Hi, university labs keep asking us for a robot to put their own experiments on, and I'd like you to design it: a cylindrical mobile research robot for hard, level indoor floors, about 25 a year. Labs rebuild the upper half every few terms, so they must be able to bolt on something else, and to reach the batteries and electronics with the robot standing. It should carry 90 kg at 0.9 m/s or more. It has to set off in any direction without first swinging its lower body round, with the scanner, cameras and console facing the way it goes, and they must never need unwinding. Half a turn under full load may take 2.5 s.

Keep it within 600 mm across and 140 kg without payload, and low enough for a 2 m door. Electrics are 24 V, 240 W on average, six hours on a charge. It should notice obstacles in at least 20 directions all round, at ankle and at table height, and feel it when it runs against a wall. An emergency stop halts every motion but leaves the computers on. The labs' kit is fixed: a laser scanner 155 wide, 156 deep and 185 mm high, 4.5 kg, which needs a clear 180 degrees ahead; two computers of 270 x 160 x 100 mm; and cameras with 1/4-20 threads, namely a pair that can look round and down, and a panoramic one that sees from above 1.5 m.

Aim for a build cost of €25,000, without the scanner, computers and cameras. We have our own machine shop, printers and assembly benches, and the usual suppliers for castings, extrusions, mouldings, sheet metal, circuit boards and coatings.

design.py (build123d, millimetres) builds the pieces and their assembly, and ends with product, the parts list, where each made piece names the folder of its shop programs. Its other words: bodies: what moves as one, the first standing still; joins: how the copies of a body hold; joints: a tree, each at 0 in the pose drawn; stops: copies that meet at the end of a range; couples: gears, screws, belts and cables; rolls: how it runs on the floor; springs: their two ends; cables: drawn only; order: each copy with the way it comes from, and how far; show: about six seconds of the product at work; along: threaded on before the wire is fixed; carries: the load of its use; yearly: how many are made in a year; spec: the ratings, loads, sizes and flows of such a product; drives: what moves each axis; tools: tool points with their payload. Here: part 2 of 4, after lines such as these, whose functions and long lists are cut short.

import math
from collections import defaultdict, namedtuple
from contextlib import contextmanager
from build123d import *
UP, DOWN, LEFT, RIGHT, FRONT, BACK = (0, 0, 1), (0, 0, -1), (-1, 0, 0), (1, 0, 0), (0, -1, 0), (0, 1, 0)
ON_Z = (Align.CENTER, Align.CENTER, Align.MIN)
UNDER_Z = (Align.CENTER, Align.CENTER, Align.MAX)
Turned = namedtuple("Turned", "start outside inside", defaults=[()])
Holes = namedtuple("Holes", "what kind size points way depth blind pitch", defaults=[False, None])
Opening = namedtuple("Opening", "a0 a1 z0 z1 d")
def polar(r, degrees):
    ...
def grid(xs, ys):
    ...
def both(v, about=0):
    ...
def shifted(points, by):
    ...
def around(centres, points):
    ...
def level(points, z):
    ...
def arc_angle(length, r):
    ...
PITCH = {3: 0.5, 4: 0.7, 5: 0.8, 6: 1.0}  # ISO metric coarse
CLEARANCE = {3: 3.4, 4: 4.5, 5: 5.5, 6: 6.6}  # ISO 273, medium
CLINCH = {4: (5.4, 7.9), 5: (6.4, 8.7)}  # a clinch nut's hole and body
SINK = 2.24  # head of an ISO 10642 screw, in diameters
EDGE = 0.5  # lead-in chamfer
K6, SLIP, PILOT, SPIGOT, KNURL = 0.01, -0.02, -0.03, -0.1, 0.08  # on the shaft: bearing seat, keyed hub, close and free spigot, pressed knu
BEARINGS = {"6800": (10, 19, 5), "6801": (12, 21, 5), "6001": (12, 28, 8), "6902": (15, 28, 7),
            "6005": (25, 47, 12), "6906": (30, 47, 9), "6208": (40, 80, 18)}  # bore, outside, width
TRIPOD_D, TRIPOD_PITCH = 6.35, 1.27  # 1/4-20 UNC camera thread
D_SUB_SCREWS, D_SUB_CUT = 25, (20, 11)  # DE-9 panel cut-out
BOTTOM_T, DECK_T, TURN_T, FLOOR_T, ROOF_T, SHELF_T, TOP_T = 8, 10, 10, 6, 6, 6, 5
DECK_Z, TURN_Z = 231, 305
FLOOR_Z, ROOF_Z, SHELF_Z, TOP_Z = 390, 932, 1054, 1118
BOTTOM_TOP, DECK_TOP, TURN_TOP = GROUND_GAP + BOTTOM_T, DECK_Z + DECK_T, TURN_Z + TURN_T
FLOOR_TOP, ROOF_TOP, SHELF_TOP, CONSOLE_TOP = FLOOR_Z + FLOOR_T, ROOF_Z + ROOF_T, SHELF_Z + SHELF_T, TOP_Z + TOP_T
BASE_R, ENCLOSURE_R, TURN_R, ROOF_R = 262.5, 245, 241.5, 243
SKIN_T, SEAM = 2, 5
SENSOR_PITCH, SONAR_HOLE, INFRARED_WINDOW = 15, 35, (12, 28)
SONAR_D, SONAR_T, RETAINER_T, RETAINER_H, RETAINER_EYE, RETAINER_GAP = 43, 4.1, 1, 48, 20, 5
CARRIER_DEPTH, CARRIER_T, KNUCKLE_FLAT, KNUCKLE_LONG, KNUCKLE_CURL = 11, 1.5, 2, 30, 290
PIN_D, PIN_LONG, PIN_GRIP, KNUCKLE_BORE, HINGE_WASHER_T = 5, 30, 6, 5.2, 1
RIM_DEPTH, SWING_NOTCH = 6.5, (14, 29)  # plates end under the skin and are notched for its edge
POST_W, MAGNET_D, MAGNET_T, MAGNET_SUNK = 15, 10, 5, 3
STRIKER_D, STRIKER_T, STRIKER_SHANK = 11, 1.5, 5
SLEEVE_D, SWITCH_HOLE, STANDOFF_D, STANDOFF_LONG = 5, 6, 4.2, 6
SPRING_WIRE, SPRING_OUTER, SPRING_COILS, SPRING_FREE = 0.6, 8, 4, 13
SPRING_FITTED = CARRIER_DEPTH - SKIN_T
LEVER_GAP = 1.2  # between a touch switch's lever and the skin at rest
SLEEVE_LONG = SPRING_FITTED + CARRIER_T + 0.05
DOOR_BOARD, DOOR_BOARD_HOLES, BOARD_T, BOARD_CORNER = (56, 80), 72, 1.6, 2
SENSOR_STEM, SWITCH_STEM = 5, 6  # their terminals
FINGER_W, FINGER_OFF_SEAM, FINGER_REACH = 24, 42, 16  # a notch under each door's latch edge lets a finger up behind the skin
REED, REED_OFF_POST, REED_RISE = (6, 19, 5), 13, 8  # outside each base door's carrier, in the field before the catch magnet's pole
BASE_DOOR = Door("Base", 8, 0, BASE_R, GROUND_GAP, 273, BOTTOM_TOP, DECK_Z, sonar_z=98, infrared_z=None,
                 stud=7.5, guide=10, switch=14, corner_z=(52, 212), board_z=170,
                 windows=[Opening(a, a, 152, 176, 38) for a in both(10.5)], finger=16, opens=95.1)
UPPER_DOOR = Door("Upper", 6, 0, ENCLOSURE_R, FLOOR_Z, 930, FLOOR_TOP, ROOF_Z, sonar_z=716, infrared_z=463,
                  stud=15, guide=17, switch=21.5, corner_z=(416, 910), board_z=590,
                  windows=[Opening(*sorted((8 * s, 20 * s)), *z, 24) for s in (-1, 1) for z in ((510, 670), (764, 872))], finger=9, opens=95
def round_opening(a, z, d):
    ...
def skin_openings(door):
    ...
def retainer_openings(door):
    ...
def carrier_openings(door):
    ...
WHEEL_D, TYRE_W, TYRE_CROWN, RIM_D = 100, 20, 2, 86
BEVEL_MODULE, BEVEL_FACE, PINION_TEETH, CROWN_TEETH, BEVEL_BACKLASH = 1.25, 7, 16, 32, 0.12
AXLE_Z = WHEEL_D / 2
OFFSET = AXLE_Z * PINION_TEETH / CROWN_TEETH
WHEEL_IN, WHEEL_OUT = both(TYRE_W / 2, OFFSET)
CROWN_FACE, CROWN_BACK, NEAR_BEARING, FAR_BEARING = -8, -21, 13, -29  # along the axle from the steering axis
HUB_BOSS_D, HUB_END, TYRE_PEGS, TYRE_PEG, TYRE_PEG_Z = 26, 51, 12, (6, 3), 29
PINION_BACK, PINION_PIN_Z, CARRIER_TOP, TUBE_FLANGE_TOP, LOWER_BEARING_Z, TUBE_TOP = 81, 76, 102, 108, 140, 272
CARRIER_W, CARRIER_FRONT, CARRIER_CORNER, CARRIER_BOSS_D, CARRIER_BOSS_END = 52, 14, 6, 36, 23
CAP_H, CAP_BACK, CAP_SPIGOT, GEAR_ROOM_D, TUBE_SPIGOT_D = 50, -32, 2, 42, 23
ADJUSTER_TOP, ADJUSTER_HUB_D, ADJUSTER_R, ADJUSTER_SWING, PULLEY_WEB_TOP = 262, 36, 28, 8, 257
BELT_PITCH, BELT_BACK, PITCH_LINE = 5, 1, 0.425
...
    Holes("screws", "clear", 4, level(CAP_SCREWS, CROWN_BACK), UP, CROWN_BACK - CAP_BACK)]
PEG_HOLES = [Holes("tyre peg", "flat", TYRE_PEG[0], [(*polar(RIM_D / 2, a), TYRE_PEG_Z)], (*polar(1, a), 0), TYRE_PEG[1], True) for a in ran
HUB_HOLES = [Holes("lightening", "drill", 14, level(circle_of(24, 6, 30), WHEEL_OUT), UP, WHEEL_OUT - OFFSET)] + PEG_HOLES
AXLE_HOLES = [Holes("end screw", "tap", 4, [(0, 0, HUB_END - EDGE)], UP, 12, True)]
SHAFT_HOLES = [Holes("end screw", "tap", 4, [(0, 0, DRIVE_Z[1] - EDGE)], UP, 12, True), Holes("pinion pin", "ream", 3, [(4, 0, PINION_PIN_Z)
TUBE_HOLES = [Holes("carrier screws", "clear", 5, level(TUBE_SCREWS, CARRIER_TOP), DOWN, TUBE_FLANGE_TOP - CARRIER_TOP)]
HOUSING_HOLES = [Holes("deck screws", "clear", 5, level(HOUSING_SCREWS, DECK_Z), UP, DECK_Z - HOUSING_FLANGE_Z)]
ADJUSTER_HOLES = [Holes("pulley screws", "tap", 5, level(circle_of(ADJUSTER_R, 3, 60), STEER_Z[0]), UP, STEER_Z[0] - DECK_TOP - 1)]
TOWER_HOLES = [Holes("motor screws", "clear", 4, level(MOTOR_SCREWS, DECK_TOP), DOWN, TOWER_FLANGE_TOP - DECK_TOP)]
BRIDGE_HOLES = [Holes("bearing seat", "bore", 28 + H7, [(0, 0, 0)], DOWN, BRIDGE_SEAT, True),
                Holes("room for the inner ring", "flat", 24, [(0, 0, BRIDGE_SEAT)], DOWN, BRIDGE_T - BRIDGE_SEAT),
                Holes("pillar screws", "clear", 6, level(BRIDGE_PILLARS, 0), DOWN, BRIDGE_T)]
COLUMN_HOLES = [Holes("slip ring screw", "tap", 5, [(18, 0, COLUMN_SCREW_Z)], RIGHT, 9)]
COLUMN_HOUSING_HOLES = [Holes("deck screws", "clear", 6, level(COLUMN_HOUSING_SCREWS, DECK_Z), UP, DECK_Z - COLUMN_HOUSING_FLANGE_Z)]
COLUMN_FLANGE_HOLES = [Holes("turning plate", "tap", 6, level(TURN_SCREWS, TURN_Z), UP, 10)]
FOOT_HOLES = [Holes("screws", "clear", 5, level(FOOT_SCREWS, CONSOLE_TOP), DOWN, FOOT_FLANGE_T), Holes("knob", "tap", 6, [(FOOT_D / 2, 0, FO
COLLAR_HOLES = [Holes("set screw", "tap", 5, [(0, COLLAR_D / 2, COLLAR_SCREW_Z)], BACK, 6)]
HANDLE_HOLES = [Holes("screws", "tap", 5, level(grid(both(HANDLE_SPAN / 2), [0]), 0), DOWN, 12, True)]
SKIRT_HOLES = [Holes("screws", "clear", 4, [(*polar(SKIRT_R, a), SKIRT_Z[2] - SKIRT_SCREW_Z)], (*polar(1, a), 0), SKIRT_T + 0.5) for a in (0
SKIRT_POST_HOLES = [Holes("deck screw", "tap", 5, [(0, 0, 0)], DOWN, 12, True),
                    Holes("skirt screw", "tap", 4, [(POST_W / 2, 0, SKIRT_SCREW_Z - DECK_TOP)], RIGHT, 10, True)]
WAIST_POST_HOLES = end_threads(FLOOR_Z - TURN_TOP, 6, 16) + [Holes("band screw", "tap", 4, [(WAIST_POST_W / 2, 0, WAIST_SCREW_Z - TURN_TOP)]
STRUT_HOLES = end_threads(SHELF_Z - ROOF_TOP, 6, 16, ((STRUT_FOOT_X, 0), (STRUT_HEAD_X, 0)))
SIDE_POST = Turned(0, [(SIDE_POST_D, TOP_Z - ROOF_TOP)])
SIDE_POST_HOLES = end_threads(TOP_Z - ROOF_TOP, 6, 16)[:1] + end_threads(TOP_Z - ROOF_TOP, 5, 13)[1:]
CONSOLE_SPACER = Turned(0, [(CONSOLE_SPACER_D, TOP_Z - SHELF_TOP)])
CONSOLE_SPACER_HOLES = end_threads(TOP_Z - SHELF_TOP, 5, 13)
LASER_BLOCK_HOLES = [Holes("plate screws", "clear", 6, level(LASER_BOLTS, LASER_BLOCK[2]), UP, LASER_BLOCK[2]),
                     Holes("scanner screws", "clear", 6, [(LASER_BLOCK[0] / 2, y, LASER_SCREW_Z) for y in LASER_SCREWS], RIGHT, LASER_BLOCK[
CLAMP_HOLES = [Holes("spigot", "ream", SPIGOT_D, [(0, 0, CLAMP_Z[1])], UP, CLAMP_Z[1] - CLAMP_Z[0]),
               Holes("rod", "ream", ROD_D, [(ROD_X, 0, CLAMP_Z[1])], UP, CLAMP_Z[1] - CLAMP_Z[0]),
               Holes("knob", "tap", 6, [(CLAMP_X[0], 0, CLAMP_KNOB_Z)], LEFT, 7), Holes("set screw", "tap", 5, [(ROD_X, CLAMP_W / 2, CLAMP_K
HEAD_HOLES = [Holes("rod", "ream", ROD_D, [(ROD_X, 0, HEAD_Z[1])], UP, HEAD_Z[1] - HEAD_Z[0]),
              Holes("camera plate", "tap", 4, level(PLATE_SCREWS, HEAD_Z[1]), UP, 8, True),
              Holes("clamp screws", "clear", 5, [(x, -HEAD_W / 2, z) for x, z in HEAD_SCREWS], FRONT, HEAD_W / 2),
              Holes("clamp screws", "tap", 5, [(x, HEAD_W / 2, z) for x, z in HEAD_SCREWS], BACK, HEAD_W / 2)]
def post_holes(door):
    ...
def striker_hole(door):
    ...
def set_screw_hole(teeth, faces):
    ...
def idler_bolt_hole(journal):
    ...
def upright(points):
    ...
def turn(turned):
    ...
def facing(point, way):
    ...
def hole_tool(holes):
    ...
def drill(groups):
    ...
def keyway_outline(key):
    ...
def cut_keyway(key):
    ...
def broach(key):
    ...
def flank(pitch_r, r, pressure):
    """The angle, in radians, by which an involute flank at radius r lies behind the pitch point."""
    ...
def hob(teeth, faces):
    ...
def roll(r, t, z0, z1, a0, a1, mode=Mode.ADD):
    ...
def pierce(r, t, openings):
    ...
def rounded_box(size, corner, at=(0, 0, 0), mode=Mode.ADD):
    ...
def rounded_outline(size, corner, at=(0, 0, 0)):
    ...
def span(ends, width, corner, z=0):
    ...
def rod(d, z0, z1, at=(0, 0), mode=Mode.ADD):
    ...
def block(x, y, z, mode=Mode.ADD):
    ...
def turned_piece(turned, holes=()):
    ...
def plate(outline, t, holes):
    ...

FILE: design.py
# ================================================================ base frame
def door_rim(door, lower=True):
    """A plate that lies behind the skins, notched at each seam for the edge of the door that swings in, and for a finger if the doors stand on it."""
    wide, deep = SWING_NOTCH
    with BuildSketch() as rim:
        Circle(door.r - RIM_DEPTH)
        with PolarLocations(door.r, door.count, door.first + door.half):
            SlotOverall(2 * deep, wide, mode=Mode.SUBTRACT)
        if lower:
            with PolarLocations(door.r - SKIN_T, door.count, door.first + door.finger_angle):
                RectangleRounded(2 * door.finger, FINGER_W, 4, mode=Mode.SUBTRACT)
    return rim.sketch


def wall_slots():
    with BuildSketch() as slots:
        with Locations(*[Location(at, angle) for at, angle in WALL_SLOTS]):
            SlotOverall(*WALL_SLOT)
    return slots.sketch


def bottom_outline():
    with BuildSketch() as outline:
        add(door_rim(BASE_DOOR))
        with Locations(*MODULES):
            Circle(WHEEL_OPENING_D / 2, mode=Mode.SUBTRACT)
        Circle(SLIP_RING_D / 2 + SLIP_RING_PLAY, mode=Mode.SUBTRACT)
        reach, wide = TORQUE_ARM[0] + 6, TORQUE_ARM[1] + SLIP_RING_PLAY
        with Locations((reach / 2, 0)):
            SlotOverall(reach, wide, mode=Mode.SUBTRACT)
    return outline.sketch


def make_bottom_plate():
    with BuildPart() as bottom:
        extrude(bottom_outline(), BOTTOM_T)
        extrude(wall_slots(), BOTTOM_T, mode=Mode.SUBTRACT)
        drill(BOTTOM_HOLES)
    return bottom.part


def deck_outline():
    with BuildSketch() as outline:
        add(door_rim(BASE_DOOR, lower=False))
        with PolarLocations(DECK_WINDOW_R, 4):
            RectangleRounded(*DECK_WINDOW, 16, mode=Mode.SUBTRACT)
    return outline.sketch


def make_deck():
    with BuildPart() as deck:
        extrude(deck_outline(), DECK_T)
        extrude(wall_slots(), WALL_TAB[1] + 1, mode=Mode.SUBTRACT)
        drill(DECK_HOLES)
    return deck.part


def square_post(w, long, holes):
    with BuildPart() as post:
        Box(w, w, long, align=ON_Z)
        drill(holes)
    return post.part


def make_frame_post():
    return square_post(POST_W, BASE_DOOR.post_long, post_holes(BASE_DOOR))


def wall_outline():
    """x is the distance from the robot's axis, y the height above the floor."""
    middle, high = (BOTTOM_TOP + DECK_Z) / 2, DECK_Z - BOTTOM_TOP - 0.2
    with BuildSketch() as outline:
        with Locations((sum(WALL_R) / 2, middle - 0.1)):
            RectangleRounded(WALL_R[1] - WALL_R[0], high, 2)
        with Locations(*grid(WALL_TABS, [middle])):
            RectangleRounded(WALL_TAB[0], high + 2 * WALL_TAB[1], 1)
    return outline.sketch


def make_bay_wall():
    return plate(wall_outline(), WALL_T, WALL_HOLES)


def battery_stop_outline():
    with BuildSketch() as outline:
        RectangleRounded(*BATTERY_STOP[:2], 3)
        SlotCenterToCenter(BATTERY_STOP_SLOT, CLEARANCE[5], mode=Mode.SUBTRACT)
    return outline.sketch


def make_glide():
    return turned_piece(GLIDE)


def make_battery_stop():
    return plate(battery_stop_outline(), BATTERY_STOP[2], ())


def make_battery_ridge():
    return plate(rounded_outline(RIDGE, 1), RIDGE[2], ())


def connector_outline():
    """x runs across the battery's lid and y up it; a finger goes into the tab's eye."""
    with BuildSketch() as outline:
        with Locations((TERMINAL_Y, sum(TERMINAL_Z) / 2)):
            SlotCenterToCenter(TERMINAL_Z[1] - TERMINAL_Z[0], CONNECTOR_W, rotation=90)
        with Locations(CONNECTOR_EYE):
            Circle(CONNECTOR_TAB_W / 2)
            Rectangle(TERMINAL_Y - CONNECTOR_EYE[0], CONNECTOR_TAB_W, align=(Align.MIN, Align.CENTER))
        for y in both(CONNECTOR_TAB_W / 2, CONNECTOR_EYE[1]):
            fillet(outline.vertices().sort_by_distance((TERMINAL_Y - CONNECTOR_W / 2, y, 0))[0], 7)
    return outline.sketch


def upright_slots(long, wide, heights):
    with BuildSketch() as slots:
        with Locations(*grid([TERMINAL_Y], heights)):
            SlotOverall(long, wide, rotation=90)
    return slots.sketch


def ridge_slots():
    return upright_slots(RIDGE[0] + 6, RIDGE[2] + 1, RIDGE_Z)


def fuse_window():
    return upright_slots(FUSE_HOLDER[0] + 0.2, FUSE_HOLDER[1] + 0.2, [FUSE_Z])


def lead_grooves():
    """From the plus clip to the fuse beside it, and from the fuse and the minus clip out to the edge."""
    wide, fuse_end = LEAD_GROOVE[0], FUSE_Z + FUSE_HOLDER[0] / 2 - 3
    with BuildSketch() as grooves:
        with Locations((TERMINAL_Y, (fuse_end + TERMINAL_Z[1]) / 2)):
            SlotCenterToCenter(TERMINAL_Z[1] - fuse_end, wide, rotation=90)
        with Locations(*grid([TERMINAL_Y + CONNECTOR_W / 4 + 1], (TERMINAL_Z[0], FUSED_LEAD_Z))):
            SlotCenterToCenter(CONNECTOR_W / 2 + 2, wide)
    return grooves.sketch


def make_connector_plate():
    with BuildPart() as connector:
        extrude(connector_outline(), CONNECTOR_T)
        for opening in (ridge_slots(), fuse_window()):
            extrude(opening, CONNECTOR_T, mode=Mode.SUBTRACT)
        extrude(lead_grooves(), LEAD_GROOVE[1], mode=Mode.SUBTRACT)
        drill(CONNECTOR_HOLES)
    return connector.part


def make_switch_panel():
    """A step on a bay wall, whose face looks out of the next door: x along the wall, y up, z away from it."""
    (tip, riser, foot), top = PANEL_X, PANEL_RISE + PANEL_T
    with BuildPart() as panel:
        with BuildSketch(Plane.XZ) as section:
            Polygon((foot, 0), (foot, PANEL_T), (riser + PANEL_T, PANEL_T), (riser + PANEL_T, top), (tip, top), (tip, PANEL_RISE),
                    (riser, PANEL_RISE), (riser, 0), align=None)
            for corner, radius in (((riser, 0), 2), ((riser + PANEL_T, top), 2), ((riser + PANEL_T, PANEL_T), 1), ((riser, PANEL_RISE), 1)):
                fillet(section.vertices().sort_by_distance(corner)[0], radius * PANEL_T)
        extrude(amount=PANEL_H / 2, both=True)
        drill([Holes("screws", "clear", 3, level(PANEL_SCREWS, PANEL_T), UP, PANEL_T),
               Holes("bushes", "drill", PANEL_BUSH, level(PANEL_HOLES.values(), top), UP, PANEL_T)])
    return panel.part


def circuit_board(size, holes, pegs=()):
    return plate(rounded_outline(size, BOARD_CORNER), BOARD_T, plate_holes(BOARD_T, UP, ("screws", "drill", 3.2, holes), *[("socket pegs", "drill", 3, at) for at in pegs]))


def make_motor_controller():
    return circuit_board(WALL_BOARD, WALL_BOARD_HOLES, [shifted(SOCKET_PEGS[2], CONTROLLER_SUPPLY)])


def make_power_board():
    return circuit_board(WALL_BOARD, WALL_BOARD_HOLES, [shifted(SOCKET_PEGS[2], POWER_SOCKETS["drive"]), shifted(SOCKET_PEGS[4], POWER_SOCKETS["breaker"])])


def make_door_board():
    return circuit_board(DOOR_BOARD, grid([0], both(DOOR_BOARD_HOLES / 2)))


# ================================================================ wheel module
def carrier_outline():
    low = AXLE_Z - CAP_H / 2
    with BuildSketch(Plane.YZ.offset(CROWN_BACK)) as outline:
        with Locations((0, (low + CARRIER_TOP) / 2)):
            Rectangle(CARRIER_W, CARRIER_TOP - low)
        fillet(outline.vertices().group_by(Axis.Y)[0], CARRIER_CORNER)
    return outline.sketch


def make_wheel_carrier():
    with BuildPart() as carrier:
        extrude(carrier_outline(), CARRIER_FRONT - CROWN_BACK)
        with BuildSketch(Plane.YZ.offset(CARRIER_FRONT)):
            with Locations((0, AXLE_Z)):
                Circle(CARRIER_BOSS_D / 2)
        extrude(amount=CARRIER_BOSS_END - CARRIER_FRONT)
        drill(CARRIER_HOLES)
    return carrier.part


def cap_outline():
    return rounded_outline((CAP_H, CARRIER_W), CARRIER_CORNER, (0, 0, CAP_BACK))


def make_carrier_cap():
    with BuildPart() as cap:
        extrude(cap_outline(), CROWN_BACK - CAP_BACK)
        rod(GEAR_ROOM_D + PILOT, CROWN_BACK, CROWN_BACK + CAP_SPIGOT)
        chamfer(cap.edges().group_by(Axis.Z)[-1], EDGE)
        drill(CAP_HOLES)
    return cap.part


def make_wheel_hub():
    with BuildPart() as hub:
        turn(WHEEL_HUB)
        broach(WHEEL_KEY)
        drill(HUB_HOLES)
    return hub.part


def make_tyre():
    """Crowned, and moulded onto the hub: it fills the holes round the rim, and these pegs carry drive and side loads."""
    rim, shoulder = RIM_D / 2, WHEEL_D / 2 - TYRE_CROWN
    with BuildPart() as tyre:
        with BuildSketch(Plane.XZ):
            with BuildLine():
                Polyline((shoulder, WHEEL_OUT), (rim - EDGE, WHEEL_OUT), (rim, WHEEL_OUT - EDGE), (rim, WHEEL_IN + EDGE), (rim - EDGE, WHEEL_IN), (shoulder, WHEEL_IN))
                ThreePointArc((shoulder, WHEEL_IN), (WHEEL_D / 2, OFFSET), (shoulder, WHEEL_OUT))
            make_face()
        revolve(axis=Axis.Z)
        with PolarLocations(rim, TYRE_PEGS):
            with Locations(facing((0, 0, TYRE_PEG_Z), RIGHT)):
                add(hole_tool(PEG_HOLES[0]))
                Cylinder(TYRE_PEG[0] / 2, 1, align=ON_Z)
    return tyre.part


def keyed_shaft(turned, keys, holes):
    with BuildPart() as shaft:
        turn(turned)
        for key in keys:
            cut_keyway(key)
        drill(holes)
    return shaft.part


def make_axle():
    return keyed_shaft(AXLE, [CROWN_KEY, WHEEL_KEY], AXLE_HOLES)


def make_axle_spacer():
    return turned_piece(AXLE_SPACER)


def make_steering_tube():
    return keyed_shaft(STEERING_TUBE, [ADJUSTER_KEY], TUBE_HOLES)


def make_drive_shaft():
    return keyed_shaft(DRIVE_SHAFT, [PULLEY_KEY], SHAFT_HOLES)


def make_module_housing():
    return turned_piece(MODULE_HOUSING, HOUSING_HOLES)


def keyed_hub(turned, key, holes):
    with BuildPart() as hub:
        turn(turned)
        broach(key)
        drill(holes)
    return hub.part


def make_wheel_adjuster():
    return keyed_hub(ADJUSTER, ADJUSTER_KEY, ADJUSTER_HOLES)


def adjusting_slots():
    with BuildSketch(Plane.XY.offset(STEER_Z[0])) as slots:
        for angle in (60, 180, 300):
            SlotArc(Edge.make_three_point_arc(*(polar(ADJUSTER_R, angle + s * ADJUSTER_SWING) for s in (-1, 0, 1))), CLEARANCE[5])
    return slots.sketch


def make_steering_pulley():
    """Its curved slots let each wheel be set parallel with the others."""
    with BuildPart() as pulley:
        turn(STEERING_PULLEY)
        hob(STEER_TEETH, STEER_Z)
        extrude(adjusting_slots(), PULLEY_WEB_TOP - STEER_Z[0], dir=UP, mode=Mode.SUBTRACT)
    return pulley.part


def toothed_pulley(turned, teeth, faces, key=None, holes=()):
    with BuildPart() as pulley:
        turn(turned)
        hob(teeth, faces)
        if key:
            broach(key)
        drill(holes)
    return pulley.part


def make_drive_pulley():
    return toothed_pulley(DRIVE_PULLEY, DRIVE_TEETH, DRIVE_Z, PULLEY_KEY)


def make_drive_motor_pulley():
    return toothed_pulley(DRIVE_MOTOR_PULLEY, MOTOR_TEETH, DRIVE_Z, holes=set_screw_hole(MOTOR_TEETH, DRIVE_Z))


def make_steering_motor_pulley():
    return toothed_pulley(STEER_MOTOR_PULLEY, STEER_MOTOR_TEETH, STEER_Z, MOTOR_KEY, set_screw_hole(STEER_MOTOR_TEETH, STEER_Z))


def make_motor_tower():
    return turned_piece(MOTOR_TOWER, TOWER_HOLES)


def make_steering_idler():
    return turned_piece(STEER_ROLLER)


def make_drive_idler():
    return turned_piece(DRIVE_ROLLER)


def idler_stud(journal):
    """A spanner on the hexagon turns it about its eccentric bolt, which tensions the belt; a second one locks the bolt."""
    with BuildPart() as stud:
        extrude(hexagon(IDLER_HEX, 0), journal.start + EDGE / 2)
        turn(journal)
        drill(idler_bolt_hole(journal))
    return stud.part


def make_steering_idler_stud():
    return idler_stud(STEER_JOURNAL)


def make_drive_idler_stud():
    return idler_stud(DRIVE_JOURNAL)


def bridge_outline():
    reach, angle = math.hypot(*BRIDGE_PILLARS[1]), math.degrees(math.atan2(*BRIDGE_PILLARS[1][::-1]))
    lean = math.degrees(math.acos((BRIDGE_BOSS_D - BRIDGE_END_D) / 2 / reach))  # where a flank touches boss and end
    (x0, y0), (x1, y1) = polar(BRIDGE_BOSS_D / 2, lean), shifted([polar(BRIDGE_END_D / 2, lean)], (reach, 0))[0]
    with BuildSketch() as outline:
        Circle(BRIDGE_BOSS_D / 2)
        with PolarLocations(0, 2, angle):
            Polygon((x0, -y0), (x1, -y1), (x1, y1), (x0, y0), align=None)
        with Locations(*BRIDGE_PILLARS):
            Circle(BRIDGE_END_D / 2)
    return outline.sketch


def make_motor_bridge():
    return plate(bridge_outline(), BRIDGE_T, BRIDGE_HOLES)


# ================================================================ column, skirt and waist
def make_column():
    return keyed_shaft(COLUMN, [COLUMN_KEY], COLUMN_HOLES)


def make_column_housing():
    return turned_piece(COLUMN_HOUSING, COLUMN_HOUSING_HOLES)


def make_column_pulley():
    return toothed_pulley(COLUMN_PULLEY, STEER_TEETH, STEER_Z, COLUMN_KEY)


def make_column_flange():
    return keyed_hub(COLUMN_FLANGE, COLUMN_KEY, COLUMN_FLANGE_HOLES)


def disc(r, holes=()):
    with BuildSketch() as outline:
        Circle(r)
        for at, d in holes:
            with Locations(at):
                Circle(d / 2, mode=Mode.SUBTRACT)
    return outline.sketch


def make_turning_plate():
    return plate(disc(TURN_R), TURN_T, TURN_HOLES)


def make_handle():
    x, top = HANDLE_SPAN / 2, HANDLE_H - HANDLE_D / 2
    with BuildPart() as handle:
        with BuildLine(Plane.XZ) as path:
            FilletPolyline((-x, 0), (-x, top), (x, top), (x, 0), radius=HANDLE_BEND)
        with BuildSketch():
            with Locations((-x, 0)):
                Circle(HANDLE_D / 2)
        sweep(path=path.line)
        drill(HANDLE_HOLES)
    return handle.part


def skirt_line(inset):
    """The skirt as it is spun, lip down: the line that lies inset under its outer face."""
    rim, knee, lip = (SKIRT_Z[2] - z for z in SKIRT_Z)
    slope = math.atan2(knee, SKIRT_R - SKIRT_SHOULDER)
    with BuildLine() as line:
        FilletPolyline((SKIRT_LIP_R, lip + inset), (SKIRT_SHOULDER - inset * math.tan(slope / 2), lip + inset),
                       (SKIRT_R - inset, knee + inset * math.tan(math.pi / 4 - slope / 2)), (SKIRT_R - inset, rim), radius=SKIRT_BEND - inset)
    return line.wire()


def make_skirt():
    outer, inner = skirt_line(0), skirt_line(SKIRT_T)
    with BuildPart() as skirt:
        with BuildSketch(Plane.XZ):
            with BuildLine():
                add([outer, inner])
                for end in (0, 1):
                    Line(outer @ end, inner @ end)
            make_face()
        revolve(axis=Axis.Z)
        drill(SKIRT_HOLES)
    return skirt.part


def make_skirt_post():
    return square_post(POST_W, SKIRT_POST_TOP - DECK_TOP, SKIRT_POST_HOLES)


def make_waist_post():
    return square_post(WAIST_POST_W, FLOOR_Z - TURN_TOP, WAIST_POST_HOLES)


def waist_openings():
    corner = 8
    half = SCAN_HALF - arc_angle(corner, WAIST_R)
    return ([Opening(*both(half, -90), SCAN_SILL + corner, FLOOR_Z + corner, 2 * corner)]
            + [round_opening(a, WAIST_SCREW_Z, CLEARANCE[4]) for a in WAIST_POST_ANGLES])


def make_waist_band():
    with BuildPart() as band:
        roll(WAIST_R, WAIST_T, *WAIST_Z, 90, 450)
        pierce(WAIST_R, WAIST_T, waist_openings())
    return band.part


def make_laser_block():
    return plate(rounded_outline(LASER_BLOCK, 4), LASER_BLOCK[2], LASER_BLOCK_HOLES)


# ================================================================ doors
def skin(door):
    with BuildPart() as sheet:
        roll(door.r, SKIN_T, door.low, door.high, -door.skin_half, door.skin_half)
        pierce(door.r, SKIN_T, skin_openings(door))
    return sheet.part


def retainer(door):
    with BuildPart() as strip:
        roll(door.retainer_r, RETAINER_T, *both(RETAINER_H / 2), -door.retainer_half, door.retainer_half)
        pierce(door.retainer_r, RETAINER_T, retainer_openings(door))
    return strip.part


def door_carrier(door):
    (low, high), (latch, hinge), bore = door.carrier_z, door.carrier_ends, KNUCKLE_BORE / 2
    centre = (door.inner_r - bore, KNUCKLE_FLAT)
    with BuildPart() as carrier:
        roll(door.carrier_r, CARRIER_T, low, high, latch, hinge)
        pierce(door.carrier_r, CARRIER_T, carrier_openings(door))
        drill(striker_hole(door))
        with BuildSketch(*[Plane.XY.offset(z).rotated((0, 0, hinge)) for z in (low, high - KNUCKLE_LONG)]):
            with BuildLine():
                inner, outer = (CenterArc(centre, r, 0, KNUCKLE_CURL) for r in (bore, bore + CARRIER_T))
                Polyline(inner @ 0, (door.inner_r, 0), (door.carrier_r, 0), outer @ 0)
                Line(inner @ 1, outer @ 1)
            make_face()
        extrude(amount=KNUCKLE_LONG, dir=UP)
    return carrier.part


def make_base_door():
    return skin(BASE_DOOR)


def make_upper_door():
    return skin(UPPER_DOOR)


def make_base_retainer():
    return retainer(BASE_DOOR)


def make_upper_retainer():
    return retainer(UPPER_DOOR)


def make_base_carrier():
    return door_carrier(BASE_DOOR)


def make_upper_carrier():
    return door_carrier(UPPER_DOOR)


def make_door_spring():
    return tube(SPRING_OUTER, SPRING_OUTER - 2 * SPRING_WIRE, 0, SPRING_FITTED)


def tube(outside, bore, z0, z1):
    with BuildPart() as piece:
        rod(outside, z0, z1)
        rod(bore, z0, z1, mode=Mode.SUBTRACT)
    return piece.part


# ================================================================ enclosure
def floor_outline():
    """The scanner stands up through it; cables and cooling air come through the round openings."""
    front, back = LASER_AXIS_Y - LASER_WINDOW_D / 2, LASER_FRONT + LASER[1]
    with BuildSketch() as outline:
        add(door_rim(UPPER_DOOR))
        with Locations((0, (front + back) / 2)):
            RectangleRounded(LASER[0] + 6, back - front + 6, 6, mode=Mode.SUBTRACT)
        with Locations((0, 0), *FANS):
            Circle(30, mode=Mode.SUBTRACT)
    return outline.sketch


def make_enclosure_floor():
    return plate(floor_outline(), FLOOR_T, FLOOR_HOLES)


def make_upright():
    return square_post(POST_W, UPPER_DOOR.post_long, post_holes(UPPER_DOOR))


def rack_web_openings():
    """x across the rack side, y the height above the floor."""
    with BuildSketch() as openings:
        for z, w, h in RACK_WINDOWS:
            with Locations((0, z)):
                RectangleRounded(w, h, COMPUTER_CORNER)
        with Locations(*around(grid([0], COMPUTER_Z), COMPUTER_SCREWS)):
            Circle(CLINCH[4][0] / 2)
        with Locations(*shifted(CONVERTER_SCREWS, (0, CONVERTER_Z)), *around(grid([0], COMPUTER_Z), TRAY_SCREWS)):
            Circle(CLEARANCE[4] / 2)
    return openings.sketch


RACK_FLANGE_HOLES = [(FLOOR_TOP + RACK_T, CLEARANCE[5]), (ROOF_Z, CLINCH[5][0])]  # upper face, diameter; the top ones take clinch nuts


def make_rack_side():
    tip, inner = RACK_X + RACK_FLANGE, RACK_X + RACK_T
    with BuildPart() as rack:
        with BuildSketch(Plane.XZ):
            with BuildLine():
                outside = FilletPolyline((tip, FLOOR_TOP), (RACK_X, FLOOR_TOP), (RACK_X, ROOF_Z), (tip, ROOF_Z), radius=2 * RACK_T)
                inside = FilletPolyline((tip, FLOOR_TOP + RACK_T), (inner, FLOOR_TOP + RACK_T), (inner, ROOF_Z - RACK_T), (tip, ROOF_Z - RACK_T), radius=RACK_T)
                for end in (0, 1):
                    Line(outside @ end, inside @ end)
            make_face()
        extrude(amount=RACK_W / 2, both=True)
        extrude(Plane.YZ.offset(RACK_X) * rack_web_openings(), RACK_T, dir=RIGHT, mode=Mode.SUBTRACT)
        drill([Holes("flange screws", "drill", d, level(grid([RACK_SCREW_X], RACK_SCREW_Y), z), UP, RACK_T) for z, d in RACK_FLANGE_HOLES])
    return rack.part

def tray_edge(plane, start, corner, end):
    """A flange with its bend, from the floor's edge at start, round the outer corner, to the height end."""
    side = math.copysign(TRAY_T, end)
    with BuildSketch(plane) as section:
        with BuildLine():
            outside = FilletPolyline((start - 1, corner[1]), corner, (corner[0], end), radius=2 * TRAY_T)
            inside = FilletPolyline((start - 1, corner[1] + side), (corner[0] - TRAY_T, corner[1] + side), (corner[0] - TRAY_T, end), radius=TRAY_T)
            for tip in (0, 1):
                Line(outside @ tip, inside @ tip)
        make_face()
    return section.sketch


TRAY_FLOOR = RACK_X - 2 * TRAY_T, TRAY_W / 2 - TRAY_T  # half its flat length and width


def make_computer_tray():
    """Its top is z = 0. The sides are turned up to guide the computer, and the ends down, whose bends lead it in."""
    x, y = TRAY_FLOOR
    with BuildPart() as tray:
        block(both(x), both(y), (-TRAY_T, 0))
        for angle in (0, 180):
            extrude(tray_edge(Plane.XZ.rotated((0, 0, angle)), x, (RACK_X, 0), -TRAY_FLANGE[1]), TRAY_FLANGE[0] / 2, both=True)
            extrude(tray_edge(Plane.YZ.rotated((0, 0, angle)), y, (TRAY_W / 2 + TRAY_T, -TRAY_T), TRAY_GUIDE[1]), TRAY_GUIDE[0] / 2, both=True)
        drill([Holes("clinch nuts", "drill", CLINCH[4][0], [(s * RACK_X, *at) for at in TRAY_SCREWS], (s, 0, 0), TRAY_T) for s in (-1, 1)])
    return tray.part


def roof_outline():
    with BuildSketch() as outline:
        add(disc(ROOF_R, [(at, CABLE_HOLE_D) for at in (DROP_AT, SPEAKER_WAY, RADIO_WAY)]))
        for y, long in FAN_SLOTS:
            with Locations(*shifted(FANS, (0, y))):
                SlotOverall(long, 6, mode=Mode.SUBTRACT)
        with Locations(ROOF_PORT_AT):
            RectangleRounded(*D_SUB_CUT, 3, mode=Mode.SUBTRACT)
    return outline.sketch


def make_roof():
    return plate(roof_outline(), ROOF_T, ROOF_HOLES)


# ================================================================ console and mast
def strut_outline():
    high = SHELF_Z - ROOF_TOP
    (foot_in, foot_out), (head_in, head_out) = both(STRUT_W / 2, STRUT_FOOT_X), both(STRUT_W / 2, STRUT_HEAD_X)
    return upright([(foot_in, 0), (foot_out, 0), (head_out, high), (head_in, high)])


def make_console_strut():
    with BuildPart() as strut:
        extrude(strut_outline(), STRUT_T / 2, both=True)
        drill(STRUT_HOLES)
    return strut.part


def make_console_post():
    return turned_piece(SIDE_POST, SIDE_POST_HOLES)


def make_console_spacer():
    return turned_piece(CONSOLE_SPACER, CONSOLE_SPACER_HOLES)


def shelf_outline():
    return disc(SHELF_R, [(DROP_AT, CABLE_HOLE_D), (MAST_AT, MAST_D + 0.4)])


def make_console_shelf():
    return plate(shelf_outline(), SHELF_T, SHELF_HOLES)


def top_outline():
    with BuildSketch() as outline:
        add(disc(CONSOLE_R - CONSOLE_BAND_T, [(MAST_AT, MAST_D + 0.4), (KNOB_AT, KNOB_BUSH)] + [(at, STOP_WAY) for at in STOP_BUTTONS]
                 + [(at, CABLE_HOLE_D) for at in CONSOLE_GROMMETS]))
        with Locations(DISPLAY_AT):
            RectangleRounded(DISPLAY_BODY[0] + 1, DISPLAY_BODY[1] + 1, 3, mode=Mode.SUBTRACT)
        with Locations(CONSOLE_PORT_AT):
            RectangleRounded(*D_SUB_CUT, 3, mode=Mode.SUBTRACT)
    return outline.sketch


def make_console_top():
    return plate(top_outline(), TOP_T, TOP_HOLES)


def make_console_band():
    with BuildPart() as band:
        roll(CONSOLE_R, CONSOLE_BAND_T, CONSOLE_BAND_Z, CONSOLE_TOP, 90, 450)
    return band.part


def make_stop_plate():
    return plate(rounded_outline(STOP_PLATE, 6), STOP_PLATE[2], STOP_PLATE_HOLES)


def make_camera_bar():
    return plate(span(BAR_X, BAR_W, 5), BAR_T, BAR_HOLES)


def make_mast_foot():
    return turned_piece(MAST_FOOT, FOOT_HOLES)


def make_mast_tube():
    return tube(MAST_D, MAST_BORE, *MAST_Z)


def make_mast_collar():
    return turned_piece(MAST_COLLAR, COLLAR_HOLES)


def make_mast_bar():
    return turned_piece(MAST_BAR)


def make_mast_rod():
    return turned_piece(MAST_ROD)


def make_mast_clamp():
    return plate(span(CLAMP_X, CLAMP_W, 6, CLAMP_Z[0]), CLAMP_Z[1] - CLAMP_Z[0], CLAMP_HOLES)


def make_mast_head():
    """Two screws across the slit draw it shut on the rod."""
    with BuildPart() as head:
        extrude(span(HEAD_X, HEAD_W, 6, HEAD_Z[0]), HEAD_Z[1] - HEAD_Z[0])
        drill(HEAD_HOLES)
        block((HEAD_X[0], ROD_X), both(HEAD_SLIT / 2), HEAD_Z, Mode.SUBTRACT)
    return head.part


def make_camera_plate():
    return plate(span(PLATE_X, PLATE_W, 8), PLATE_T, PLATE_HOLES)


# ================================================================ standard parts
CAP_HEAD = {3: 5.5, 4: 7, 5: 8.5, 6: 10}
BUTTON_HEAD = {3: (5.7, 1.65), 4: (7.6, 2.2), 5: (9.5, 2.75), 6: (10.5, 3.3)}
HEX_KEY = {3: 2, 4: 2.5, 5: 3, 6: 4}


def hexagon(flats, z):
    with BuildSketch(Plane.XY.offset(z)) as outline:
        RegularPolygon(flats / 2, 6, major_radius=False)
    return outline.sketch


def make_screw(standard, d, long):
    r, tip = d / 2, 0.12 * d
    shank = [(0, -long), (r - tip, -long), (r, tip - long)]
    if standard == "ISO4762":
        w = CAP_HEAD[d] / 2
        head, top, key = [(r, 0), (w, 0), (w, 0.9 * d), (w - 0.1 * d, d)], d, HEX_KEY[d] + (d > 4) / 2 + 0.5
    elif standard == "ISO7380":
        w, top, key = BUTTON_HEAD[d][0] / 2, BUTTON_HEAD[d][1], HEX_KEY[d]
        head = [(r, 0), (w, 0), (w, 0.15 * top), (0.85 * w, 0.55 * top), (0.65 * key, top)]
    elif standard == "ISO10642":
        head, top, key = [(r, r - SINK * r), (SINK * r, 0)], 0, HEX_KEY[d]
    else:
        head, top, key = [(r, 0)], 0, d / 2
    with BuildPart() as screw:
        revolve(upright(shank + head + [(0, top)]), Axis.Z)
        extrude(hexagon(key, top), -0.36 * d, mode=Mode.SUBTRACT)
    return screw.part


def make_hexagon_bolt(long):
    """ISO 4017, M6."""
    with BuildPart() as bolt:
        rod(6, -long, 0)
        chamfer(bolt.edges().group_by(Axis.Z)[0], 0.72)
        extrude(hexagon(10, 0), 4)
    return bolt.part


def make_pin(d, long):
    return turned_piece(Turned(0, [(d, long)]))


def make_grooved_pin(d, long):
    return turned_piece(Turned(0, [(d + KNURL, PIN_GRIP), (d, long)]))


def make_stud(long):
    with BuildPart() as stud:
        rod(3, 0, long)
        chamfer(stud.edges().group_by(Axis.Z)[-1], 0.36)
    return stud.part


def make_nut(d, flats, high):
    with BuildPart() as nut:
        extrude(hexagon(flats, 0), high)
        rod(d, 0, high, mode=Mode.SUBTRACT)
    return nut.part


def make_locknut(d, outside, high):
    with BuildPart() as nut:
        turn(Turned(0, [(outside, high)], [(d, high)]))
        with PolarLocations(outside / 2, 4, 45):
            Box(4, 5, high, align=ON_Z, mode=Mode.SUBTRACT)
    return nut.part


def make_key(key):
    with BuildPart() as piece:
        extrude(Pos(0, 0, -key.z) * keyway_outline(key), key.h, dir=RIGHT)
    return piece.part


def make_bearing_ring(number, inner):
    bore, outside, wide = BEARINGS[number]
    race, c = (bore + 0.32 * (outside - bore)) / 2, 0.3
    seat, far, lean = (bore / 2, race, c) if inner else (outside / 2, race + 0.3, -c)
    (low, high), floor = both(wide / 5 + 0.05 * inner, wide / 2), far - 0.9
    with BuildPart() as piece:
        revolve(upright([(seat + lean, 0), (far, 0), (far, low), (floor, low), (floor, high), (far, high), (far, wide),
                         (seat + lean, wide), (seat, wide - c), (seat, c)]), Axis.Z)
    return piece.part


def make_clinch_nut(d):
    shank, body = CLINCH[d]
    with BuildPart() as nut:
        rod(body, 0, 2)
        rod(shank, -0.9, 0)
        rod(d, -0.9, 2, mode=Mode.SUBTRACT)
    return nut.part


def make_wall_standoff():
    with BuildPart() as standoff:
        extrude(hexagon(5.5, 0), WALL_BOARD_GAP)
        rod(3, WALL_BOARD_GAP, WALL_BOARD_GAP + 5)
        rod(3, 0, WALL_BOARD_GAP - 1, mode=Mode.SUBTRACT)
    return standoff.part


def make_cable_clip():
    """The cables run along x, and are pushed in through the slit."""
    with BuildPart() as clip:
        rounded_box((10, 16, 0.8), 1.5)
        block(both(3), both(5.8), (0, 6.6))
        block(both(3), both(5), (0.8, 5.8), Mode.SUBTRACT)
        block(both(3), both(0.6), (5.8, 6.6), Mode.SUBTRACT)
    return clip.part


def make_striker():
    with BuildPart() as striker:
        rod(STRIKER_D, 0, STRIKER_T)
        rod(STRIKER_SHANK + KNURL, -CARRIER_T, 0)
    return striker.part


def make_sleeve_nut():
    with BuildPart() as nut:
        rod(SLEEVE_D, -SLEEVE_LONG, 0)
        rod(9, 0, 1.5)
        rod(3, -SLEEVE_LONG, -1, mode=Mode.SUBTRACT)
        extrude(hexagon(2.5, 1.5), -1.5, mode=Mode.SUBTRACT)
    return nut.part


def make_thumb_screw(d, long, head_d, head_h):
    with BuildPart() as screw:
        turn(Turned(-long, [(d, 0), (head_d, head_h)]))
        with PolarLocations(0.56 * head_d, 8):
            Cylinder(0.11 * head_d, head_h, align=ON_Z, mode=Mode.SUBTRACT)
    return screw.part


def make_grommet(grip):
    with BuildPart() as grommet:
        r = CABLE_HOLE_D / 2
        revolve(upright([(r - 2, -grip - 3), (r - 0.5, -grip - 3), (r + 0.8, -grip), (r, -grip), (r, 0), (r + 4, 0), (r + 4, 4), (r, 10), (r - 2, 10)]), Axis.Z)
    return grommet.part


# ================================================================ bought drive parts
def bevel_gear(teeth, mate, first, bore, hub, nose, back):
    """Straight bevel gear with its apex at the origin and its hub toward +z."""
    m, cone = BEVEL_MODULE, math.atan2(teeth, mate)
    r = m * teeth / 2
    virtual, toe = r / math.cos(cone), 1 - BEVEL_FACE * math.sin(cone) / r

    def spot(height, side=0):
        angle = side * ((math.pi * m / 2 - BEVEL_BACKLASH) / 2 / virtual - flank(virtual, virtual + height, 20))
        rise = (virtual + height) * math.cos(angle) - virtual
        return Vector(r + rise * math.cos(cone), (virtual + height) * math.sin(angle), r / math.tan(cone) - rise * math.sin(cone))

    def outline(scale):
        left, right = ([spot(h * m, side) * scale for h in (-1.5, -0.7, 0.15, 1)] for side in (-1, 1))
        return Wire([Edge.make_line(*left[:2]), Edge.make_three_point_arc(*left[1:]), Edge.make_line(left[3], right[3]),
                     Edge.make_three_point_arc(*right[:0:-1]), Edge.make_line(right[1], right[0]), Edge.make_line(right[0], left[0])])

    heel = spot(-1.25 * m)
    front = -CROWN_FACE if teeth > mate else heel.Z * toe
    small = heel * (front / heel.Z)
    tooth = Solid.make_loft([outline(front / heel.Z + 0.002), outline(0.998)], ruled=True)
    with BuildPart() as gear:
        revolve(upright([(bore / 2, front), (small.X, front), (heel.X, heel.Z), (heel.X, heel.Z + 2.5), (hub / 2, heel.Z + 2.5),
                         (hub / 2, back - 1), (nose / 2, back - 1), (nose / 2, back), (bore / 2, back)]), Axis.Z)
        with PolarLocations(0, teeth, first):
            add(tooth)
    return gear.part


def make_bevel_pinion():
    with BuildPart() as pinion:
        add(bevel_gear(PINION_TEETH, CROWN_TEETH, 0, 8, 16, 12.6, PINION_BACK - AXLE_Z))
        drill([Holes("pin", "ream", 3, [(8, 0, PINION_PIN_Z - AXLE_Z)], RIGHT, 16)])
    return pinion.part


def make_bevel_crown():
    with BuildPart() as crown:
        add(bevel_gear(CROWN_TEETH, PINION_TEETH, 180 / CROWN_TEETH, 12, 24, 17, -CROWN_BACK))
        broach(CROWN_KEY)
    return crown.part


def belt_run(wheels, offset):
    """The straights of a belt's toothed face (offset 0) or back. wheels: (centre, teeth), counter-clockwise; 0 teeth is an idler on its back."""
    circles = [(Vector(at), offset + (tip_d(teeth) / 2 if teeth else -IDLER_D / 2 - BELT_BACK)) for at, teeth in wheels]
    run = []
    for (a, ra), (b, rb) in zip(circles, circles[1:] + circles[:1]):
        heading = math.atan2((b - a).Y, (b - a).X) + math.asin((ra - rb) / (b - a).length)
        out = Vector(math.sin(heading), -math.cos(heading))
        run.append((a + out * ra, b + out * rb))
    return run


def belt_side(wheels, offset):
    run = belt_run(wheels, offset)
    with BuildSketch() as side:
        with BuildLine():
            for (start, end), (following, _) in zip(run, run[1:] + run[:1]):
                Line(start, end)
                TangentArc(end, following, tangent=end - start)
        make_face()
    return side.sketch


def make_belt(wheels, faces):
    with BuildPart() as belt:
        with BuildSketch(Plane.XY.offset(faces[0] + 1)):
            add(belt_side(wheels, BELT_BACK))
            add(belt_side(wheels, 0), mode=Mode.SUBTRACT)
        extrude(amount=faces[1] - faces[0] - 2, dir=UP)
    return belt.part


STEER_PATH = [(MODULES[0], STEER_TEETH), (MOTORS[0], STEER_MOTOR_TEETH), (STEER_IDLERS[0], 0), (MODULES[1], STEER_TEETH), (MODULES[2], STEER_TEETH),
              (STEER_IDLERS[1], 0), ((0, 0), STEER_TEETH), (STEER_IDLERS[2], 0), (MODULES[3], STEER_TEETH)]
DRIVE_PATH = [wheel for k in range(4) for wheel in [(MODULES[k], DRIVE_TEETH)] + [(MOTORS[k], MOTOR_TEETH)] * (k > 0) + [(DRIVE_IDLERS[k], 0)]]


def tapped(d, points, way, depth, pitch=None):
    """Threads in a bought unit."""
    return Holes("thread", "flat", d, points, way, depth, True, pitch or PITCH[d])


MOTOR_THREADS = [tapped(4, level(MOTOR_SCREWS, 0), UP, 9)]
SPEAKER_THREADS = [tapped(4, level(SPEAKER_SCREWS, 0), DOWN, 10)]
RADIO_THREADS = [tapped(4, level(RADIO_SCREWS, 0), DOWN, 10)]
PTU_BOX_THREADS = [tapped(4, level(PTU_BOX_SCREWS, 0), DOWN, 12)]
PTU_THREADS = [tapped(5, level(PTU_SCREWS, 0), DOWN, 6.5)]
BRACKET_THREADS = [tapped(5, level(BAR_SCREWS, BAR_Z - TILT_Z), UP, 8)]
CAMERA_THREADS = [tapped(TRIPOD_D, [(0, 0, 0)], DOWN, 9, TRIPOD_PITCH)]
CONVERTER_THREADS = [tapped(4, level(CONVERTER_SCREWS, 0), DOWN, 10)]
BATTERY_THREADS = [tapped(TERMINAL_D, [(BATTERY[0], TERMINAL_Y, z) for z in TERMINAL_Z], RIGHT, TERMINAL_THREAD + 2)]
LASER_THREADS = [tapped(6, [(s * LASER[0] / 2, LASER_BLOCK_Y + y, LASER_SCREW_Z) for y in LASER_SCREWS], (s, 0, 0), 12) for s in (-1, 1)]


def make_gearmotor(head):
    """The mounting face is at z = 0; the two terminals stand out of the rear cap."""
    rear = -head - MOTOR_LONG
    with BuildPart() as motor:
        turn(Turned(rear, [(50, rear + 10), (48, -head), (52, 0), (MOTOR_PILOT_D + SPIGOT, 3)]))
        rod(MOTOR_SHAFT_D + 0.1, -20, 3, mode=Mode.SUBTRACT)
        with Locations(*level(grid(both(MOTOR_TERMINAL_X), [0]), rear)):
            Box(1, 5, 5, align=UNDER_Z)
        drill(MOTOR_THREADS)
    return motor.part


def make_motor_shaft(faces, end, key=None):
    """The flat for the pulley's set screw lies within its faces."""
    with BuildPart() as shaft:
        turn(Turned(-19.9, [(MOTOR_SHAFT_D + SLIP, end - DECK_Z)]))
        block((-MOTOR_SHAFT_D, -MOTOR_FLAT), both(MOTOR_SHAFT_D), [z - DECK_Z for z in faces], Mode.SUBTRACT)
        if key:
            extrude(Pos(0, 0, -DECK_Z) * keyway_outline(key), key.h, dir=RIGHT)
    return shaft.part


def make_encoder():
    with BuildPart() as encoder:
        rod(30, -11, 0)
        block(both(9), (0, 24), (-9, 0))
    return encoder.part


def make_slip_ring_stator():
    (low, high), (reach, wide, thick) = SLIP_RING_Z, TORQUE_ARM
    with BuildPart() as stator:
        turn(Turned(low, [(SLIP_RING_D, high)], [(8, low + 6), (30.2, low + 12.2), (24.2, high)]))
        block((SLIP_RING_D / 2 - 2, reach), both(wide / 2), (low + EDGE, low + EDGE + thick))
    return stator.part


SLIP_RING_STUB, SLIP_RING_END = COLUMN_BORE - 0.1, 104


def make_slip_ring_rotor():
    return turned_piece(Turned(SLIP_RING_Z[0] + 6.1, [(30, SLIP_RING_Z[0] + 12.1), (24, COLUMN.start), (SLIP_RING_STUB, SLIP_RING_END)]))


def make_index_sensor():
    return turned_piece(Turned(-8, [(10, -2), (12, TURN_Z - 8 - DECK_Z)]))


def make_battery():
    deep, wide, high = BATTERY
    with BuildPart() as battery:
        block((0, deep), both(wide / 2), (0, high))
        fillet(battery.edges().filter_by(Axis.X), 5)
        (sunk, across, along), (thick, bar) = GRIP_RECESS, GRIP_BAR
        block((deep - sunk, deep), both(across / 2), both(along / 2, high / 2), Mode.SUBTRACT)
        block((deep - thick, deep), both(bar / 2), both(along / 2, high / 2))
        drill(BATTERY_THREADS)
    return battery.part


def make_battery_post():
    with BuildPart() as post:
        turn(Turned(-TERMINAL_THREAD, [(TERMINAL_D, 0), (9, SOCKET_Z[0]), (TERMINAL_D, TERMINAL_H)]))
        extrude(hexagon(3, TERMINAL_H), -3, mode=Mode.SUBTRACT)
    return post.part


def make_battery_fuse():
    """A sealed holder; the fuse lies under the cap on its outer face."""
    with BuildPart() as holder:
        extrude(upright_slots(*FUSE_HOLDER, [FUSE_Z]), CONNECTOR_T - 1)
        rounded_box((FUSE_HOLDER[1] - 3, FUSE_HOLDER[0] / 2, 1), 2, (TERMINAL_Y, FUSE_Z, CONNECTOR_T - 1))
    return holder.part


def make_braking_resistor():
    wide, long, high = RESISTOR
    with BuildPart() as resistor:
        block(both(wide / 2), both(long / 2), (0, RESISTOR_FOOT_T))
        block(both(13), both(long / 2), (0, high))
        for x in range(-8, 9, 4):
            block(both(1, x), both(long / 2), (high - 3, high), Mode.SUBTRACT)
        drill([Holes("screws", "clear", 4, level(RESISTOR_SCREWS, RESISTOR_FOOT_T), UP, RESISTOR_FOOT_T)])
    return resistor.part


def make_main_breaker():
    with BuildPart() as breaker:
        block(both(7), both(13), (-BREAKER_DEEP, 0))
        rod(8, 0, 7)
        rod(3, 7, 15)
    return breaker.part


def make_charging_socket():
    with BuildPart() as socket:
        turn(Turned(-CHARGER_DEEP, [(12, 0), (8, 7)], [(1, -3), (5.6, 7)]))
    return socket.part


# ================================================================ bought sensors and electronics
def make_sonar():
    """Electrostatic transducer: the flange lies behind the skin, the ribbed grille looks through its hole."""
    r, face = SONAR_HOLE / 2 - 0.3, 2.1
    grille = [(r - 2.5 * k - step, face - sunk) for k in (1, 3, 5) for step, sunk in ((0, 0), (0.4, 0.5), (2.1, 0.5), (2.5, 0))]
    with BuildPart() as sonar:
        revolve(upright([(0, -SONAR_T - SENSOR_STEM), (5, -SONAR_T - SENSOR_STEM), (5, -SONAR_T), (SONAR_D / 2, -SONAR_T), (SONAR_D / 2, 0), (r, 0), (r, face), *grille, (0, face)]), Axis.Z)
    return sonar.part


def make_infrared_sensor():
    w, h = INFRARED_WINDOW
    with BuildPart() as sensor:
        block(both(8), both(17), (-SONAR_T, 0.8))
        block(both(4), both(5), (-SONAR_T - SENSOR_STEM, -SONAR_T))
        with BuildSketch():
            SlotOverall(h - 0.6, w - 0.6, rotation=90)
        extrude(amount=2.2)
        for y in both(8):
            rod(7, 2.2, 2.8, (0, y))
    return sensor.part


def make_touch_switch():
    """It snaps into the carrier from outside; its terminals end the barbed stem."""
    r = SWITCH_HOLE / 2
    with BuildPart() as switch:
        block(both(4), both(7), (0, 4))
        revolve(upright([(0, 0), (r - 0.05, 0), (r - 0.05, -CARRIER_T - 0.1), (r + 0.35, -CARRIER_T - 0.1), (r - 0.6, -SWITCH_STEM), (0, -SWITCH_STEM)]), Axis.Z)
        block(both(0.8), both(r + 1), (-SWITCH_STEM, -0.5), Mode.SUBTRACT)
    return switch.part


def make_switch_lever():
    """A leaf that stands clear of the skin, which bends it down by 1.5 mm or more; it switches at 0.8 mm."""
    tip, leaf = SPRING_FITTED - LEVER_GAP, 0.2
    with BuildPart() as lever:
        with BuildSketch(Plane.YZ):
            Polygon((-7, 4), (-5, 4), (9, tip - leaf), (9, tip), (-5, 4 + leaf), (-7, 4 + leaf), align=None)
        extrude(amount=2, both=True)
    return lever.part


def make_door_interlock():
    with BuildPart() as reed:
        rounded_box(REED, 1)
    return reed.part


def make_laser_scanner():
    w, deep, high = LASER
    back, hood = LASER_FRONT + deep, LASER_AXIS_Y - LASER_WINDOW_D / 2
    with BuildPart() as scanner:
        with BuildSketch() as foot:
            with BuildLine():
                Polyline((-w / 2, LASER_FRONT + 14), (-w / 2, back), (w / 2, back), (w / 2, LASER_FRONT + 14))
                ThreePointArc((w / 2, LASER_FRONT + 14), (0, LASER_FRONT), (-w / 2, LASER_FRONT + 14))
            make_face()
            fillet(foot.vertices().group_by(Axis.Y)[0], 22)
        extrude(amount=LASER_FOOT_TOP - TURN_TOP, dir=UP)
        block(both(w / 2), (LASER_AXIS_Y + 8, back), (0, high))
        rounded_box((w, back - hood, TURN_TOP + high - LASER_WINDOW_TOP), 8, (0, (back + hood) / 2, LASER_WINDOW_TOP - TURN_TOP))
        drill(LASER_THREADS)
    return scanner.part


def make_laser_window():
    low, high = LASER_FOOT_TOP - TURN_TOP, LASER_WINDOW_TOP - TURN_TOP
    with BuildPart() as window:
        with Locations((0, LASER_AXIS_Y, low)):
            Cone(LASER_WINDOW_D / 2 - 3, LASER_WINDOW_D / 2 - 1, high - low, align=ON_Z)
        split(bisect_by=Plane.XZ.offset(-LASER_AXIS_Y - 8), keep=Keep.TOP)
    return window.part


def make_computer():
    """Its front plate looks to the left; the sockets are sunk into the side toward +y."""
    (long, wide, high), seat = COMPUTER, -RACK_X - RACK_T
    front = seat - COMPUTER_FRONT_T
    with BuildPart() as computer:
        block((seat, seat + long), both(wide / 2), (0, high))
        block((front, seat), both(wide / 2), (-COMPUTER_EAR, high + COMPUTER_EAR))
        fillet(computer.edges().filter_by(Axis.X), COMPUTER_CORNER)
        with Locations(*[(x, y, high / 2) for x, y in grid((front, seat + long), range(-66, 0, 12))]):
            Box(6, 6, 64, mode=Mode.SUBTRACT)
        block((front, front + 1.5), (8, 70), (56, 82), Mode.SUBTRACT)
        block(both(112), (wide / 2 - SOCKETS_SUNK, wide / 2), both(9, high / 2), Mode.SUBTRACT)
        drill([Holes("screws", "clear", 4, [(front, y, z) for y, z in COMPUTER_SCREWS], LEFT, COMPUTER_FRONT_T)])
    return computer.part


def make_converter():
    w, deep, high = CONVERTER
    with BuildPart() as converter:
        rounded_box(CONVERTER, 3)
        with Locations(*[(x, 0, high) for x in range(-66, 67, 12)]):
            Box(7, deep, 14, align=UNDER_Z, mode=Mode.SUBTRACT)
        block(both(55), (-deep / 2 - 10, -deep / 2), (4, 20))
        drill(CONVERTER_THREADS)
    return converter.part


def make_fan():
    with BuildPart() as fan:
        rounded_box((FAN_W, FAN_W, FAN_T), 4)
        rod(FAN_W - 4, 0, FAN_T, mode=Mode.SUBTRACT)
        rod(32, 0, FAN_T - 3)
        with PolarLocations(27, 4):
            Box(24, 3, 2, align=ON_Z)
        for r in (21, 27, 33):
            add(tube(2 * r + 1.6, 2 * r - 1.6, 0, 1.6))
        with PolarLocations(26, 7):
            with Locations((0, 0, 13)):
                Box(22, 18, 1.2, rotation=(40, 0, 0))
        drill([Holes("screws", "clear", 4, level(FAN_SCREWS, FAN_T), UP, FAN_T)])
    return fan.part


def make_speaker_cabinet():
    w, deep, high = SPEAKER
    with BuildPart() as cabinet:
        block((SPEAKER_FRONT_T - w / 2, w / 2), both(deep / 2), (0, high - 3))
        fillet(cabinet.edges().filter_by(Axis.X).group_by(Axis.Z)[-1], 5)
        with Locations(*[(x, y, 42) for x, y in grid((8, 18, 38, 48), both(deep / 2))]):
            Box(3, 3, 70, mode=Mode.SUBTRACT)
        drill(SPEAKER_THREADS)
    return cabinet.part


def make_speaker_front():
    w, deep, high = SPEAKER
    with BuildPart() as front:
        block((-w / 2, SPEAKER_FRONT_T - w / 2), both(deep / 2), (0, high))
        fillet(front.edges().filter_by(Axis.Y), 3)
        with Locations(*[(-w / 2, 0, z) for z in range(15, 80, 10)]):
            Box(3, deep - 14, 4, mode=Mode.SUBTRACT)
    return front.part


def bought_box(size, threads):
    with BuildPart() as box:
        rounded_box(size, 6)
        fillet(box.edges().group_by(Axis.Z)[-1], 4)
        drill(threads)
    return box.part


def make_antenna():
    with BuildPart() as antenna:
        rounded_box(ANTENNA, 5, (0, 0, ANTENNA_STALK))
        fillet(antenna.edges().group_by(Axis.Z)[-1], 2)
        turn(Turned(-ROOF_T - 4, [(8, 0), (14, 5), (8, ANTENNA_STALK + 1)]))
    return antenna.part


def make_port():
    """DE-9 socket, with its flange on z = 0."""
    with BuildPart() as port:
        rounded_box((31, 12.5, 1), 1.5)
        rounded_box((16.4, 8, 16), 2.5, (0, 0, -PORT_DEEP))
        with Locations(*level(grid([2.77 * k for k in range(-2, 3)], [1.42]) + grid([2.77 * (k + 0.5) for k in range(-2, 2)], [-1.42]), 7)):
            Box(1.1, 1.1, 4, align=UNDER_Z, mode=Mode.SUBTRACT)
        drill([Holes("screws", "drill", 3.2, level(port_screws((0, 0)), 1), UP, 1)])
    return port.part


def make_stop_switch():
    return turned_piece(Turned(-TOP_T - 28, [(14.5, -TOP_T - 4), (16, 0), (19, 4), (14, 17)]))


def make_stop_cap():
    with BuildPart() as cap:
        rod(16, 17, 25)
        fillet(cap.edges().group_by(Axis.Z)[-1], 5)
    return cap.part


def make_console_knob():
    return turned_piece(Turned(-TOP_T - 12, [(9, -TOP_T - 3), (10, 0), (14, 2), (26, 15)]))


def make_display():
    with BuildPart() as display:
        rounded_box(DISPLAY, 4)
        rounded_box(DISPLAY_BODY, 3, (0, 0, -DISPLAY_BODY[2]))
        rounded_box((84, 38, 1), 2, (0, 0, DISPLAY[2] - 1), Mode.SUBTRACT)
        drill([Holes("screws", "clear", 3, level(DISPLAY_SCREWS, DISPLAY[2]), UP, DISPLAY[2])])
    return display.part


def make_pan_base():
    """Worm housing on its plate, with the pan stepper behind it."""
    top = PAN_Z - CONSOLE_TOP
    with BuildPart() as base:
        rounded_box(PTU_PLATE, 6)
        rounded_box((71, 65, top), 5, (9, -2.5, 0))
        block((-8, 34), (30, 68), (10, 52))
        rod(20.2, top - 10, top, mode=Mode.SUBTRACT)
        drill([Holes("cover screws", "flat", 6, [(9, -35, z) for z in (17, 50)], FRONT, 2.5, True)] + PTU_THREADS)
    return base.part


def make_pan_body():
    """Second worm housing, with the tilt stepper behind it."""
    axis = TILT_Z - PAN_Z
    with BuildPart() as body:
        turn(Turned(-9.9, [(20, 0.5), (48, 5)]))
        block(both(22), both(19), (4, axis))
        block(both(21), (19, 56), (4, axis - 8))
        with Locations(facing((0, 0, axis), RIGHT)):
            Cylinder(19, 44)
            Cylinder(5, 54)
        drill([Holes("cover screws", "flat", 5, [(x, -19, z) for x, z in grid(both(15), (12, 38))], FRONT, 2, True)])
    return body.part


def make_tilt_bracket():
    top = BAR_Z - TILT_Z
    with BuildPart() as bracket:
        with BuildSketch(Plane.YZ):
            Circle(12)
            Polygon((-12, 0), (12, 0), (BAR_W / 2, top - 8), (BAR_W / 2, top), (-BAR_W / 2, top), (-BAR_W / 2, top - 8), align=None)
            Circle(5.05, mode=Mode.SUBTRACT)
        extrude(amount=26.5, both=True)
        block(both(22.3), both(BAR_W), (-12, top - 8), Mode.SUBTRACT)
        drill(BRACKET_THREADS)
    return bracket.part


STEREO_AXIS, STEREO_BACK = 21, 30
